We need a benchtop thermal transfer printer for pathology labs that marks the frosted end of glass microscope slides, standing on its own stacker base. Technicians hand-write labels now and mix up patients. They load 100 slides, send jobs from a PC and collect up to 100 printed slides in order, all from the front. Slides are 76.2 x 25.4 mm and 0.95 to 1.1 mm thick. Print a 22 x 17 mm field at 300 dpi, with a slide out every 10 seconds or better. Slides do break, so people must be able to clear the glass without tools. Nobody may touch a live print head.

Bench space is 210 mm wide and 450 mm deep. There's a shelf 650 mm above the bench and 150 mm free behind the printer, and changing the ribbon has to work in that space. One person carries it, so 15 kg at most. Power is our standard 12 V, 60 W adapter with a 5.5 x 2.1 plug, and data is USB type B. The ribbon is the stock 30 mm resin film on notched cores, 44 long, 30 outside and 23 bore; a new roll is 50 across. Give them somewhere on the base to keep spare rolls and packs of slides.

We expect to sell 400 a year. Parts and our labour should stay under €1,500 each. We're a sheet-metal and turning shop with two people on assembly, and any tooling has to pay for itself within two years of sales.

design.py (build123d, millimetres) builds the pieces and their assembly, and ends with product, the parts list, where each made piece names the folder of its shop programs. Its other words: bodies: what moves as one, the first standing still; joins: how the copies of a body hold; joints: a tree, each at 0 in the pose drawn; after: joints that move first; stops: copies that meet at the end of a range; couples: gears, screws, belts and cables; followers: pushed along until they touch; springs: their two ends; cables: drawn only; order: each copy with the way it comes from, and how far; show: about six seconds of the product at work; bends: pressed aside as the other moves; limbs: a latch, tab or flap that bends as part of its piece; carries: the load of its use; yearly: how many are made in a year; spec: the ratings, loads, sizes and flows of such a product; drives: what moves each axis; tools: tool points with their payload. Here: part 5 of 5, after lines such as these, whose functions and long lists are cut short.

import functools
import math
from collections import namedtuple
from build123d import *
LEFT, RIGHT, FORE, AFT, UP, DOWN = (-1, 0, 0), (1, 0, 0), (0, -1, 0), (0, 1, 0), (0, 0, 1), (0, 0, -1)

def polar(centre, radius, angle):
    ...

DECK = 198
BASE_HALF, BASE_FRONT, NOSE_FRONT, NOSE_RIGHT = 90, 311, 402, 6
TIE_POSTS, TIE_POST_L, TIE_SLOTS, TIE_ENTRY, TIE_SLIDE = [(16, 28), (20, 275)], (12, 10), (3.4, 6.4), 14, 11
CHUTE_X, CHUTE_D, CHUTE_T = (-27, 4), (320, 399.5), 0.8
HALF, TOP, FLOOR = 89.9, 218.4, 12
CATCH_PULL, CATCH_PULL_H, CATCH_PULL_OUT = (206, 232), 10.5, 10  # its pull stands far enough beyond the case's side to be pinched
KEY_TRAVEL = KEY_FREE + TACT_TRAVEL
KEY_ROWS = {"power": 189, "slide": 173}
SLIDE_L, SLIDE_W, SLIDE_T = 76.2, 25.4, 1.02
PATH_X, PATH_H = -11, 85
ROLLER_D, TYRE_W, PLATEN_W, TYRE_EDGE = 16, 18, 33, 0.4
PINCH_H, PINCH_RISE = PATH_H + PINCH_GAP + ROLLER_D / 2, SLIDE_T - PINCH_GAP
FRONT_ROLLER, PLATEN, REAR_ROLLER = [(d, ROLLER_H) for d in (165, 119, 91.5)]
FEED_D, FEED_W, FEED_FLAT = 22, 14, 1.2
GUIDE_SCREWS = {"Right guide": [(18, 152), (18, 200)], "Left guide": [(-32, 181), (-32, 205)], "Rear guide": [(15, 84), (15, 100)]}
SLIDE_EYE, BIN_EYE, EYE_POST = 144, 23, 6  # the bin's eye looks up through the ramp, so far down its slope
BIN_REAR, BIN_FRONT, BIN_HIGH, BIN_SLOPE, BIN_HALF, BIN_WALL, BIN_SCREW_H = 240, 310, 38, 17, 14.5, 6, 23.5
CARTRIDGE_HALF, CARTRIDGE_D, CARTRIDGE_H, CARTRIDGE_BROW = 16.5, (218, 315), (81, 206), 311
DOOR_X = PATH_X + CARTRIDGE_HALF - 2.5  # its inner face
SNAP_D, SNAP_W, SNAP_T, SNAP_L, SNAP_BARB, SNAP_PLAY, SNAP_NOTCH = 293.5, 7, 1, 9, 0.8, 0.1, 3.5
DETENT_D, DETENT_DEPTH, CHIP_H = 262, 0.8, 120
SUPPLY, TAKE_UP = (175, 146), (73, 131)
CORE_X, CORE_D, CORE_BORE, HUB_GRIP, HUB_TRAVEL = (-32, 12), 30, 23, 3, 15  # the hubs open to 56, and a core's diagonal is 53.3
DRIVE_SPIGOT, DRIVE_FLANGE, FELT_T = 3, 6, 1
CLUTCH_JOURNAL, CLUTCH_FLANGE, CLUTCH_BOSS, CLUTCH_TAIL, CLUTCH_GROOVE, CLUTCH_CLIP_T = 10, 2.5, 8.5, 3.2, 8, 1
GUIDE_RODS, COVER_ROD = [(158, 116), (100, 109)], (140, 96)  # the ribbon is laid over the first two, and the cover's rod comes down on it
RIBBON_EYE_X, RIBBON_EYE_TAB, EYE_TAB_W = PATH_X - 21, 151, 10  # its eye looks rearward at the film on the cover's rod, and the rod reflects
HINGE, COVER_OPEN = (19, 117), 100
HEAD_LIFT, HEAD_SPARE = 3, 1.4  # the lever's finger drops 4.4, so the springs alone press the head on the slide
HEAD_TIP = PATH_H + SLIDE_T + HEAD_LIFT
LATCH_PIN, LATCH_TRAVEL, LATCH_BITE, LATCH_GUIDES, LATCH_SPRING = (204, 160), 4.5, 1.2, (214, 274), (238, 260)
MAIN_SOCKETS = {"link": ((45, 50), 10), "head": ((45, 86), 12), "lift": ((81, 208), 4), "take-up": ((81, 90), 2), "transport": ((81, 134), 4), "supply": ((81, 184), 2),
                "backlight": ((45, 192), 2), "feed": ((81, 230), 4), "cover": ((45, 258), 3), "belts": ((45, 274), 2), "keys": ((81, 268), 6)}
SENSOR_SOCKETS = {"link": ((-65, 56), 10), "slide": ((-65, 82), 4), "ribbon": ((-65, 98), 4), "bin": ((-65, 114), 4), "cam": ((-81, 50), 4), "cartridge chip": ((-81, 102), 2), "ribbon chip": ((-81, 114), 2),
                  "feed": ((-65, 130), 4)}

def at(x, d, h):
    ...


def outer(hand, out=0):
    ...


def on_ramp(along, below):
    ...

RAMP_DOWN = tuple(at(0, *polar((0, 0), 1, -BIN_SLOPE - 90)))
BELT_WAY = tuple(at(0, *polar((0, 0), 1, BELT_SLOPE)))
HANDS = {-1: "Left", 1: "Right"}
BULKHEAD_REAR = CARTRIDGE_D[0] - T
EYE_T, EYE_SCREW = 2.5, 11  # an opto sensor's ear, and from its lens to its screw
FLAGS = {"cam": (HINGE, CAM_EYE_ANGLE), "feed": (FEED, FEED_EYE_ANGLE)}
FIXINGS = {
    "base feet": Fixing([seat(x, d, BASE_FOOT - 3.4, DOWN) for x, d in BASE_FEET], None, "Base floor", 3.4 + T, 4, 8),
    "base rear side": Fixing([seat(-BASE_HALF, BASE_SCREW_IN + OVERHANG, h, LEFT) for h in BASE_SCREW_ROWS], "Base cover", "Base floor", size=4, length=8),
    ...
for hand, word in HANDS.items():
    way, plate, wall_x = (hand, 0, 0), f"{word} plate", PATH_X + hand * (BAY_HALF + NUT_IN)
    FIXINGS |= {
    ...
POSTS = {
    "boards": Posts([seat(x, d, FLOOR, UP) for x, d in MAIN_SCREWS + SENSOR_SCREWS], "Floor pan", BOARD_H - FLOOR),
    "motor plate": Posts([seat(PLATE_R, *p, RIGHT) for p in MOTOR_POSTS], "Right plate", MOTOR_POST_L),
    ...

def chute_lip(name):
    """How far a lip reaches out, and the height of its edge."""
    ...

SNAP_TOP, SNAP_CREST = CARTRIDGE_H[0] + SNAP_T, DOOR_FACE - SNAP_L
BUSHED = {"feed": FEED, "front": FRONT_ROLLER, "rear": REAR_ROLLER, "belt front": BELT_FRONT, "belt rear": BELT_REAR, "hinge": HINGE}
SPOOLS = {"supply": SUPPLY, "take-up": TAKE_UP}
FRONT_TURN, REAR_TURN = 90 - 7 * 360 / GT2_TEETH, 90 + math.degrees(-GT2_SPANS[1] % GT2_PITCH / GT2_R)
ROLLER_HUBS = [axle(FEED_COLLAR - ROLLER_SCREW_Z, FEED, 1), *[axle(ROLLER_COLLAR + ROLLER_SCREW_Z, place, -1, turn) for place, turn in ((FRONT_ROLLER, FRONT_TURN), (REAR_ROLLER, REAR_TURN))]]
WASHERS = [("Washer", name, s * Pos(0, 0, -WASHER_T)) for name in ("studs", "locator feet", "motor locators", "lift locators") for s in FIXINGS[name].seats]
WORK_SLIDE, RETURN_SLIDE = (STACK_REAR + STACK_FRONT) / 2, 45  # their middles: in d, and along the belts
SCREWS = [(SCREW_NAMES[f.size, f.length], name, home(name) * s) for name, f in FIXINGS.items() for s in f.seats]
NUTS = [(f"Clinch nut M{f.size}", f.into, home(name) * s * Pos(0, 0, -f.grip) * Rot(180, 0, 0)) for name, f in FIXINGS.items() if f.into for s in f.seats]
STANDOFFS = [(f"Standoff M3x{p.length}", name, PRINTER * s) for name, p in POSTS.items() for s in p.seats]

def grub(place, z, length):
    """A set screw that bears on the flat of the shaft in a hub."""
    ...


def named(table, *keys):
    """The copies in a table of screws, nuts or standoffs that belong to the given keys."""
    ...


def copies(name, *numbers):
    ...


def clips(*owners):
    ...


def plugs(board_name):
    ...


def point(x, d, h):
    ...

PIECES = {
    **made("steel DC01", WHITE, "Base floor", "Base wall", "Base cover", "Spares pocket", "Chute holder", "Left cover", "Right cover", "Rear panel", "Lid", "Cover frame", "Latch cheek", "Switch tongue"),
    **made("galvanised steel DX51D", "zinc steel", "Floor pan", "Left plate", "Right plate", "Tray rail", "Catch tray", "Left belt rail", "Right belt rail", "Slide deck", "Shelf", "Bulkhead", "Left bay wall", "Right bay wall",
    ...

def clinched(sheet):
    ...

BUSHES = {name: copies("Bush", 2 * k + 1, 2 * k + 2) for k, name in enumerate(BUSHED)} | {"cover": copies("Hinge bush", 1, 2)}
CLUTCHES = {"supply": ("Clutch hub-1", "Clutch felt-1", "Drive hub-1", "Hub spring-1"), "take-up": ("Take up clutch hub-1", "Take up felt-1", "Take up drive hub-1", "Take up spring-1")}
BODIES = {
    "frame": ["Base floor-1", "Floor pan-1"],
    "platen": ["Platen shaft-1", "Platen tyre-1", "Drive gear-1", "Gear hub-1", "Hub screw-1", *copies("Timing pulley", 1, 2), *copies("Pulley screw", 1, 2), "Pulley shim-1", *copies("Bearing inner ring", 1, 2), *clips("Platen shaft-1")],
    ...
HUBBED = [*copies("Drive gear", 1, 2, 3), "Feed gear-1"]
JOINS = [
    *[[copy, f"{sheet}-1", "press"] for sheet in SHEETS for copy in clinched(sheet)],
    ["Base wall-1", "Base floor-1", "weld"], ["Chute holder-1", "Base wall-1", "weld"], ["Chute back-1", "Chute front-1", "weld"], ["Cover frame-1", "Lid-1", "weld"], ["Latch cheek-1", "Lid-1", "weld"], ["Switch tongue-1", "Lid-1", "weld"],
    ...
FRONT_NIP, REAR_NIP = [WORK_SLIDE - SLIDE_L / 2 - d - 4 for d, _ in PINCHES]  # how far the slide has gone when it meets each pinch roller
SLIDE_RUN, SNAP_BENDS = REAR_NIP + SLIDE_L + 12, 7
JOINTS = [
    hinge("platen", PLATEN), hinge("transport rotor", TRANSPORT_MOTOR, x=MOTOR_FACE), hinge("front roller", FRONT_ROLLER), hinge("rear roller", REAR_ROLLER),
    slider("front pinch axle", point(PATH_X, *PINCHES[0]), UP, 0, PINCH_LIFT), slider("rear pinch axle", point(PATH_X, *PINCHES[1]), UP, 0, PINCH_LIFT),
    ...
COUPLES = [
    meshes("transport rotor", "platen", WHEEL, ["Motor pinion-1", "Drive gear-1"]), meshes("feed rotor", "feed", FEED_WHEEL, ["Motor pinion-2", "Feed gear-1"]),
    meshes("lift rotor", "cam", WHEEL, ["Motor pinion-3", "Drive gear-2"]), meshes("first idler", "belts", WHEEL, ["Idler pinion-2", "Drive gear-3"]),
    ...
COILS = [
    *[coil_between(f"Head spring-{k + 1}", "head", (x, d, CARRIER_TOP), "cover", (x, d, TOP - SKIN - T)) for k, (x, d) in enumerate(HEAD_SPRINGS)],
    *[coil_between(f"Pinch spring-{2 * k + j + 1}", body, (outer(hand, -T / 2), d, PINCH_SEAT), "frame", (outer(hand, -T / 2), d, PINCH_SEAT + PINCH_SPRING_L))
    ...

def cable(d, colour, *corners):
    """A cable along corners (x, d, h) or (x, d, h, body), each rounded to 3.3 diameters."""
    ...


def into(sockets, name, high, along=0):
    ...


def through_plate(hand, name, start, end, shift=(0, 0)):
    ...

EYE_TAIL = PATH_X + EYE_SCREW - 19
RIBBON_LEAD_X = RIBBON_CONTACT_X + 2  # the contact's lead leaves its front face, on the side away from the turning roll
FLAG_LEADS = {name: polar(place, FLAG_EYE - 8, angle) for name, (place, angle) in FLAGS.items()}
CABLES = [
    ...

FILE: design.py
    cable(3, "grey", *into(SENSOR_SOCKETS, "link", 52)[::-1], (-72, 34, 52), *through_plate(-1, "link", -72, 52), (52, 30, 54), *into(MAIN_SOCKETS, "link", 54)),
    cable(2, "black", (outer(-1, EYE_T + 10), *FLAG_LEADS["cam"]), (-81, *FLAG_LEADS["cam"]), *into(SENSOR_SOCKETS, "cam", 60)),
    cable(2, "black", (EYE_TAIL, SLIDE_EYE, 78), (-38, SLIDE_EYE, 78), (-38, 152, 60), *through_plate(-1, "low", -38, -70, (-1.3, 1.3)), (-69, 165, 51), (-69, 110, 51), *into(SENSOR_SOCKETS, "slide", 51)),
    cable(2, "black", (PATH_X - 4, *on_ramp(BIN_EYE - 5, 6)), (-38, *on_ramp(BIN_EYE - 5, 6)), (-38, 246, 54.7), *through_plate(-1, "low", -38, -65, (1.3, -1.3)), (-65, 160, 46), *into(SENSOR_SOCKETS, "bin", 46)),
    cable(2, "black", (RIBBON_EYE_X + 8, RIBBON_EYE_TAB + EYE_T + 1, COVER_ROD[1] + 2), (-36, 164, 104), (-40, 186, 98), *through_plate(-1, "high", -40, -74, (-1.6, -1.2)), (-74, 200, 47), (-73, 120, 46), *into(SENSOR_SOCKETS, "ribbon", 46)),
    cable(1.6, "black", (RIBBON_LEAD_X, SUPPLY[0] + 10, 124), (RIBBON_LEAD_X, 204, 124), (-38, 206, 120), *through_plate(-1, "high", -42, -78.5, (1.6, -1.2)), (-78.5, 204, 44), *into(SENSOR_SOCKETS, "ribbon chip", 44)),
    cable(1.6, "black", (PATH_X, BULKHEAD_REAR - EYE_T, CHIP_H), (PATH_X, 208, CHIP_H - 6), *through_plate(-1, "high", -26, -82, (0, 1.7)), (-82, 202, 50), *into(SENSOR_SOCKETS, "cartridge chip", 50)),
    cable(2, "black", (outer(-1, EYE_T + 10), *FLAG_LEADS["feed"]), (-75, *FLAG_LEADS["feed"]), (-69, 205, 91), (-69, 205, 41), *into(SENSOR_SOCKETS, "feed", 41)),
]


def put(names, way=UP, travel=30, **more):
    return {"put": [names] if isinstance(names, str) else names, "from": way, "travel": travel, **more}


def put_along(names, *moves, **more):
    return {"put": [names] if isinstance(names, str) else names, "path": moves, **more}


def first(name):
    return {"put": [name]}


def group(name, steps, *how, **more):
    """Built aside, then put in: from a direction, or along a path."""
    return [{"group": name, "steps": steps}, put(f"@{name}", *how, **more) if how else {"put": [f"@{name}"], **more}]


def heading(place):
    return [round(v, 4) for v in Plane(place).z_dir]


def screwed(*names):
    return [put(parts, heading(FIXINGS[name].seats[0]), FIXINGS[name].length + 1) for name in names for parts in (named(WASHERS, name), named(SCREWS, name)) if parts]


def with_nuts(sheet):
    """A sheet, and its clinch nuts and standoffs, each pressed in from its own side."""
    ways = {}
    rows = [heading(p) for _, owner, p in NUTS if owner == sheet] + [heading(p * Rot(180, 0, 0)) for _, name, p in STANDOFFS if POSTS[name].sheet == sheet]
    for copy, way in zip(clinched(sheet), rows):
        ways.setdefault((tuple(way), int(copy.split("x")[1].split("-")[0]) + 1 if "x" in copy else 3), []).append(copy)
    return [first(f"{sheet}-1"), *[put(names, way, travel) for (way, travel), names in ways.items()]]


def clipped(*owners):
    return put(clips(*owners), UP, 8)


def roller(name, shaft_name, sleeve, *screw):
    return group(name, [first(shaft_name), put(sleeve, RIGHT, 90), *[put(copy, UP, 9) for copy in screw]], RIGHT, 130)


def tyred(k, sleeve, *how, **more):
    return group(f"roller hub {k}", [first(f"Roller hub-{k}"), put(sleeve, heading(ROLLER_HUBS[k - 1] * Rot(180, 0, 0)), 20)], *how, **more)


def roller_screw(k):
    return put(f"Roller screw-{k}", heading(grub(ROLLER_HUBS[k - 1], 0, 0)), 6)


def transport_roller(k, name):
    return group(name.lower(), [first(f"{name} shaft-1"), *tyred(k + 1, f"Roller tyre-{k}", RIGHT, 90), roller_screw(k + 1)], RIGHT, 130)


def tensioner(k):
    stud_name = f"tension stud {k}"
    return group(f"tensioner {k}", [first(f"Tension plate-{k}"), put(f"Tension stud-{k}", LEFT, 10), *screwed(stud_name), put(f"Tension roller-{k}", LEFT, 30), clipped(stud_name)], LEFT, 40)


def hubbed(k, way):
    return group(f"gear {k}", [first(f"Gear hub-{k}"), put(HUBBED[k - 1], [-v for v in way], 8)], way, 50)


def clutch(k, name):
    hub, felt, drive, _ = CLUTCHES[name]
    pinned = group(f"drive hub {k}", [first(drive), put(copies("Hub pin", 2 * k - 1, 2 * k), LEFT, 10)], LEFT, 15)
    return group(f"clutch {k}", [first(hub), put(felt, LEFT, 15), *pinned, put(f"Clutch clip-{k}", UP, 14)], LEFT, 25)


def sprung(k, name, hub):
    spindle = f"Hub spindle-{k}"
    steps = [first(spindle), put(hub, RIGHT, 25), *[put(copy, LEFT, 40) for copy in (CLUTCHES[name][3], f"Spring shim-{k}", f"Thrust washer-{k}")]]
    return [*group(f"hub {k}", steps, RIGHT, 130), clipped(spindle)]


def idler(k):
    return group(f"idler {k}", [first(f"Idler pinion-{k}"), put(f"Idler gear-{k}", RIGHT, 8)], LEFT, 20) + [clipped(f"stud {k}")]


def journals(k, way):
    """The bushes and the bearing of one side plate."""
    return [put([BUSHES[name][k] for name in BUSHED if name != "hinge"], way, 40), put([f"Bearing outer ring-{k + 1}", f"Bearing inner ring-{k + 1}"], way, 40)]


def soldered(board_name, *sets):
    return [first(board_name), *[put(names, way, 20) for names, way in sets]]


def both(what):
    return [f"{word} {what}" for word in HANDS.values()]


BASE_ORDER = [
    *group("tub floor", with_nuts("Base floor")), *group("tub wall", [*with_nuts("Base wall"), put("Chute holder-1", DOWN, 200)], FORE, 60),
    put(copies("Base foot", *range(1, 6)), DOWN), *screwed("base feet"), put_along("Spares pocket-1", [0, 3, 0], [-200, 0, 0]), put(copies("Rivet", *range(1, 7)), FORE, 10),
    *group("base cover", [first("Base cover-1"),
                          put(["Tie post-1", "Short tie post-1"]), *screwed("base ties"), put(copies("Tie nut", 1, 2), UP, 10)], LEFT, 200),
    *screwed("base rear side", "base nose side", "base rear top", "base top"),
]
COVER_ORDER = [
    *group("roof", with_nuts("Cover frame")), put("Lid-1", UP, 140), put("Switch tongue-1", DOWN, 40), *group("latch cheek", with_nuts("Latch cheek"), DOWN, 140), put_along(copies("Cable clip", 1, 2), [0, -3, 0], [0, 0, -90]),
    *[step for (hand, word), bush in zip(HANDS.items(), BUSHES["cover"])
      for step in group(f"{word.lower()} arbor", [first(bush), put(f"{word} cover spring-1", (hand, 0, 0), 20)], path=[[-hand * 22, 0, 0], [0, 0, -80]])],
    put("Cam-1", DOWN, 40), put("Cam shaft-1", LEFT, 130), put(clips("Cam shaft-1")[3:], UP, 8), put("Cam pin-1", DOWN, 30), put("Lift lever-1", DOWN, 100), put("Lever pivot-1", LEFT, 100), put(clips("Lever pivot-1"), DOWN, 8), put(copies("Head spring", 1, 2), DOWN, 30),
    *group("head", [*with_nuts("Head carrier"), put("Head block-1", AFT), put("Thermal head-1", AFT), *screwed("head")], path=[[0, 0, -11], [0, -40, 0], [0, 0, -110]]),
    put(copies("Carrier bar", 1, 2, 3), LEFT, 130), put(clips(*copies("Carrier bar", 1, 2, 3)), DOWN, 8),
]
# The left plate lies flat, and its bushes hold the shafts upright until the right plate is on
ENGINE_ORDER = [
    *group("left plate", [*with_nuts("Left plate"), put(copies("Grommet", 1, 2, 3), LEFT, 8), put("Wire saddle-1", LEFT), put(["Short stud-1", "Long stud-1"], LEFT), *screwed("studs"), put(copies("Hub holder", 1, 2), LEFT), *screwed("holders"),
                          put(["Can motor-1", "Can motor shaft-1"], RIGHT), *screwed("belt motor"), put("Belt pinion-1", LEFT, 15), *journals(0, LEFT)]),
    *group("left belt rail", with_nuts("Left belt rail"), RIGHT, 130), *screwed("Left belt rail"),

    *roller("belt drive", "Belt drive shaft-1", "Belt roller-1", "Hub screw-7"), *roller("belt idler", "Belt idler shaft-1", "Belt roller-2", "Hub screw-8"),
    *transport_roller(1, "Front roller"), *roller("platen", "Platen shaft-1", "Platen tyre-1"), *transport_roller(2, "Rear roller"),
    *group("deck", [*with_nuts("Slide deck"), put("Reflex sensor-1", DOWN), put("Reflex sensor-3", FORE), *screwed("slide eye", "ribbon eye")], path=[[2, 0, 0], [0, 0, 3], [4, 0, 0], [0, 0, 120]]), *screwed("Left deck"),
    *[step for k in (1, 2) for step in group(f"pinch {k}", [first(f"Pinch axle-{k}"), put(f"Pinch roller-{k}", RIGHT, 70), clipped(f"Pinch axle-{k}")], path=[[9, 0, 0], [0, 0, 100]])],
    put(["Right guide-1", "Rear guide-1"], RIGHT, 60), put("Left guide-1", UP, 120), *screwed(*GUIDE_SCREWS),
    *sprung(1, "supply", "Supply hub-1"), *sprung(2, "take-up", "Take up hub-1"),
    *group("strip", [*with_nuts("Sensor strip"), put("Ribbon contact-1"), *screwed("ribbon contact")], RIGHT, 110), *screwed("Left strip"),
    *group("bay", [*group("bulkhead", with_nuts("Bulkhead")), put(["Cover switch-1", "Cover switch pin-1"]), put("Switch nut-1", DOWN, 18), put("Switch guard-1"),
                   *group("left bay", [*with_nuts("Left bay wall"), put("Click spring-1", DOWN, 10), *screwed("click")], FORE, 80), *group("right bay", with_nuts("Right bay wall"), FORE, 80), *screwed(*both("bay rear")),
                   *group("shelf", with_nuts("Shelf"), DOWN, 30), *screwed(*both("bay foot")), put("Cartridge contact-1", AFT), *screwed("cartridge contact"),
                   *group("lamps", soldered("Lamp board-1", (plugs("lamp"), AFT)), AFT, 30), *screwed("lamp board")], RIGHT, 110), *screwed("Left shelf", "Left bulkhead"),
    *group("right plate", [*with_nuts("Right plate"), put(copies("Grommet", 4, 5, 6, 7, 8), RIGHT, 8), put(copies("Wire saddle", 2, 3), RIGHT), put(copies("Motor post", 1, 2, 3, 4), RIGHT, 10), *screwed("locator feet"),
                           *[put([f"Spool motor-{k}", f"Spool motor shaft-{k}"], RIGHT) for k in (1, 2)], *screwed("spool motors"),
                           *clutch(1, "supply"), *clutch(2, "take-up"), put(copies("Hub screw", 5, 6), UP, 8),
                           *group("right belt rail", with_nuts("Right belt rail"), LEFT, 30), *screwed("Right belt rail")], RIGHT, 70),
    *screwed("Right deck", "Right strip", "Right shelf", "Right bulkhead"),
    *journals(1, RIGHT), put(copies("Pinch spring", 1, 3), LEFT, 10), put(copies("Pinch spring", 2, 4), RIGHT, 10),  # each is squeezed with tweezers to pass under its nub
    {"put": copies("Return belt", 1, 2), "in_place": "wound"},  # endless: they hang slack on the bare shafts while the frame is shut, and are then rolled into their grooves
    put(copies("Guide rod", 1, 2), LEFT, 110),
    *tyred(1, "Feed tyre-1", path=[[0, 0, 25], [0, -80, 0]]), put("Feed shaft-1", LEFT, 125), roller_screw(1),  # through the cartridge's bay, as when it is changed
    put(clips("Feed shaft-1")[:2], UP, 8), clipped("Front roller shaft-1", "Platen shaft-1", "Rear roller shaft-1", "Belt drive shaft-1", "Belt idler shaft-1", *copies("Guide rod", 1, 2)),
]
PRINTER_ORDER = [
    *group("floor", with_nuts("Floor pan")), put(copies("Foot", 1, 2, 3, 4), DOWN), *screwed("feet"), put("Tray magnet-1", LEFT, 5), put(copies("Tray rail", 1, 2), DOWN), *screwed("rails"), *group("bin", [*with_nuts("Bin"), put("Reflex sensor-2", RAMP_DOWN), *screwed("bin eye")], UP, 60), *screwed("bin"),
    *group("engine", ENGINE_ORDER, UP, 60), *screwed(*both("foot")),
    *group("main board", soldered("Main board-1", ([*plugs("main"), "Power socket-1", "USB socket-1"], UP)), path=[[0, 0, 2], [60, 0, 0]]),
    put_along(named(SCREWS, "main board"), [0, 0, 20], [60, 0, 0]),
    *group("sensor board", soldered("Sensor board-1", (plugs("sensor"), UP)), path=[[0, 0, 2], [-40, 0, 0]]), *screwed("sensor board"),
    *[put_along(roll, [-DRIVE_SPIGOT - CLUTCH_TAIL - 0.5, 0, 0], [0, 0, 100], aside={copy: [-HUB_TRAVEL, 0, 0] for copy in (hub, f"Hub spindle-{k}")})  # the hub squeezes its spring
      for k, roll, hub in ((1, "Supply roll-1", "Supply hub-1"), (2, "Take up roll-1", "Take up hub-1"))],
    {"put": ["Ribbon-1"], "in_place": "wound"},
    *group("cover", COVER_ORDER, AFT, 80, turn={"at": point(0, *HINGE), "axis": LEFT, "angle": COVER_OPEN - 5}),
    put(BUSHES["hinge"][0], LEFT), put(BUSHES["hinge"][1], RIGHT), *screwed(*both("keeper")), put(clips("Cam shaft-1")[:2], UP, 8), put("Cam flag-1", LEFT, 15), put(clips("Cam shaft-1")[2], UP, 8),
    put("Feed flag-1", LEFT, 15), put(clips("Feed shaft-1")[2], UP, 8),
    *[step for name, (_, angle) in FLAGS.items() for step in (put(f"{name.title()} sensor-1", tuple(at(0, *polar((0, 0), 1, angle))), 12), *screwed(f"{name} eye"))],
    put(copies("Latch washer", 1, 2), LEFT, 10), put("Latch spring-1", LEFT, 10),
    *group("latch", with_nuts("Latch slider"), LEFT, 40), put(copies("Latch washer", 3, 4), LEFT, 10), *screwed("latch"),
    *idler(1), *idler(2),
    *group("bezel", [first("Bezel-1"), put("Power key-1", AFT), put("Slide key-1", AFT),
                     *group("keys", soldered("Key board-1", *[([f"Key switch-{k}", f"Key switch plunger-{k}"], FORE) for k in (1, 2)], (["Power lamp-1", "Slide lamp-1"], FORE), (plugs("key"), AFT)), AFT, 40), *screwed("key board")], FORE, 50), *screwed(*both("bezel")),
    put("Release button-1", FORE), put_along(named(SCREWS, "button"), [0, 25, 0], [0, 0, -10], [-40, 0, 0]),
    *hubbed(1, RIGHT), *hubbed(2, RIGHT), *hubbed(3, LEFT), *hubbed(4, RIGHT), *[put(f"Hub screw-{k}", UP, 8) for k in (1, 3, 4)], put("Hub screw-2", DOWN, 8),
    put([*copies("Pulley shim", 1, 2), "Pulley spacer-1"], LEFT, 40), put(copies("Timing pulley", 1, 3), LEFT, 40), *[put_along(f"Pulley screw-{k}", [round(v, 2) for v in at(0, *polar((0, 0), 11, turn))], [-60, 0, 0]) for k, turn in ((1, 90), (3, FRONT_TURN))],
    put(copies("Timing pulley", 2, 4), LEFT), put("Pulley screw-2", UP, 8), put("Pulley screw-4", tuple(at(0, *polar((0, 0), 1, REAR_TURN))), 8),
    {"put": ["Front timing belt-1", "Rear timing belt-1"], "in_place": "wound"},  # endless: each goes on together with its two pulleys
    *tensioner(1), *tensioner(2), *screwed("tension plates"),
    *group("steppers", [first("Motor plate-1"), *[put([f"Stepper-{k}", f"Stepper shaft-{k}"], RIGHT) for k in (1, 2)], *screwed("steppers"), put(copies("Motor pinion", 1, 2), LEFT, 20)], RIGHT, 50), *screwed("motor locators", "motor plate"),
    *group("lift motor", [first("Lift motor plate-1"), put(["Stepper-3", "Stepper shaft-3"], RIGHT), *screwed("lift motor"), put("Motor pinion-3", LEFT, 20)], RIGHT, 50), *screwed("lift locators", "lift plate"),
    put(["Left cover-1", "Right cover-1"], AFT, 280), *screwed(*both("cover")), put("Rear panel-1", AFT), *screwed("panel"), put("Catch tray-1", LEFT, 130),
]
ORDER = [
    *group("base", BASE_ORDER), *group("printer", PRINTER_ORDER, path=[[0, -TIE_SLIDE, 0], [0, 0, 30]]), *group("chute", [first("Chute back-1"), put("Chute front-1", LEFT)], UP, 140),
    put("Slide-2", BELT_WAY, 300),
    *group("cartridge", [first("Cartridge body-1"), put_along("Glide strip-1", [0, 0, 3], [35, 0, 0]), put("Slide-1", RIGHT), put("Cartridge door-1", RIGHT), put("Door pin-1", AFT, 85), put("Memory chip-1", AFT, 10)], FORE, 110),
]


PRINT_START = WORK_SLIDE + SLIDE_L / 2 - 19 - PLATEN[0]  # the print, 17 long, begins 19 from the frosted end
FEED_BITE = math.degrees(math.acos(1 - 2 * FEED_FLAT / FEED_D))  # the feed tyre turns so far before its tread takes the slide


def fed(mm):
    """The slide so far rearward, and the rollers that have carried it there."""
    runs = {"platen": mm, "front pinch": -min(max(mm - FRONT_NIP, 0), SLIDE_L), "rear pinch": -min(max(mm - REAR_NIP, 0), SLIDE_L)}
    return {"slide": mm, **{joint: math.degrees(2 * run / ROLLER_D) for joint, run in runs.items()}}


product = {
    "name": "Microscope slide printer on its stacker base",
    "yearly": 400,
    "pieces": PIECES,
    "bodies": BODIES,
    "joins": JOINS,
    "joints": JOINTS,
    "couples": COUPLES,
    "followers": [{"joint": "lever", "between": ["Lift lever-1", "Cam-1"], "toward": -1}, {"joint": "head", "between": ["Carrier bar-1", "Lift lever-1"], "toward": -1},
                  *[{"joint": f"{name} switch", "between": [f"Key switch plunger-{k + 1}", f"{name.title()} key-1"], "toward": -1} for k, name in enumerate(KEY_ROWS)],
                  {"joint": "cover switch", "between": ["Cover switch pin-1", "Switch tongue-1"], "toward": 1}],
    "stops": [{"joint": "cover", "at": COVER_OPEN, "between": ["Cover frame-1", *named(STANDOFFS, "Right stop")]}],
    "limbs": [{"name": "door snap", "of": "Cartridge door-1", "box": [[SNAP_CREST - 3, -SNAP_D - SNAP_W, CARTRIDGE_H[0] - 1], [DOOR_X, SNAP_W - SNAP_D, SNAP_TOP + 1]],
               "at": point(DOOR_X, SNAP_D, SNAP_TOP - SNAP_T / 2), "axis": FORE, "range": [0, SNAP_BENDS], "after": {"cartridge": 110}}],
    "springs": COILS,
    "bends": [["Click spring-1", "Cartridge body-1"], ["Ribbon-1", "Thermal head-1"]],
    "drives": [
        {"joint": "platen", "by": ["Stepper-1", "Stepper shaft-1"], "rated": 0.2, "peak": 0.4, "speed": 900},
        {"joint": "feed", "by": ["Stepper-2", "Stepper shaft-2"], "rated": 0.3, "peak": 0.6, "speed": 720},
        {"joint": "cam", "by": ["Stepper-3", "Stepper shaft-3"], "rated": 0.2, "peak": 0.4, "speed": 720},  # lifting the head takes 0.1
        {"joint": "belts", "by": ["Can motor-1", "Can motor shaft-1"], "rated": 0.1, "peak": 0.35, "speed": 1000},
        *[{"joint": name, "by": [f"Spool motor-{k + 1}", f"Spool motor shaft-{k + 1}"], "rated": 0.2, "peak": 0.6, "speed": 360} for k, name in enumerate(SPOOLS)],
    ],
    "carries": [{"on": ["Cartridge body-1"], "newtons": 5}, {"on": ["Chute back-1"], "newtons": 5}],  # 100 slides in each
    "tools": [{"on": "Thermal head-1", "at": point(PATH_X, PLATEN[0], HEAD_TIP), "payload_kg": 0.005}],
    "cables": CABLES,
    "order": ORDER,
    "show": [
        {"move": {"power key": KEY_TRAVEL}, "seconds": 0.1}, {"move": {"power key": 0}, "seconds": 0.1}, {"light": True, "seconds": 0.1}, {"move": {"latch": LATCH_TRAVEL}, "seconds": 0.3}, {"move": {"cover": COVER_OPEN}, "seconds": 0.8},
        {"move": {"feed": FEED_BITE}, "seconds": 0.1, "steady": True},
        {"move": {**fed(FRONT_NIP), "feed": FEED_BITE + math.degrees(2 * FRONT_NIP / FEED_D), "front pinch axle": PINCH_RISE}, "seconds": 0.5, "steady": True},
        {"move": {**fed(REAR_NIP), "feed": 360, "rear pinch axle": PINCH_RISE, "supply": -60, "supply reel": -30, "take-up": -170, "take-up reel": 34}, "seconds": 0.7, "steady": True},
        {"move": {**fed(PRINT_START), "cover": 0}, "seconds": 0.9}, {"move": {"latch": 0, "front pinch axle": 0, "cam": 180}, "seconds": 0.4},
        {"move": {**fed(PRINT_START + 17), "supply": -86, "supply reel": -43, "take-up": -244, "take-up reel": 49}, "seconds": 0.6, "steady": True}, {"move": {"cam": 360}, "seconds": 0.3},
        {"move": {**fed(SLIDE_RUN), "belts": -820, "printed slide": 165}, "seconds": 1.1},
    ],
    "spec": {"grams": 7620 + 4900, "size": [2 * BASE_HALF + CATCH_PULL_OUT, round(CHUTE_D[1] + chute_lip("front")[0] + 1.5), DECK + TOP], "volts": 12, "watts": 60,
             "work": [{"drive": "cam", "by": "motor", "out": "head", "travel": HEAD_LIFT, "rated": 200}],
             "loads": [{"joint": "cover", "newtons": 30}, {"joint": "latch", "newtons": 50}, {"on": "Bin-1", "newtons": 30, "way": DOWN, "at": point(PATH_X, BIN_FRONT - 2, 17)}]},
}
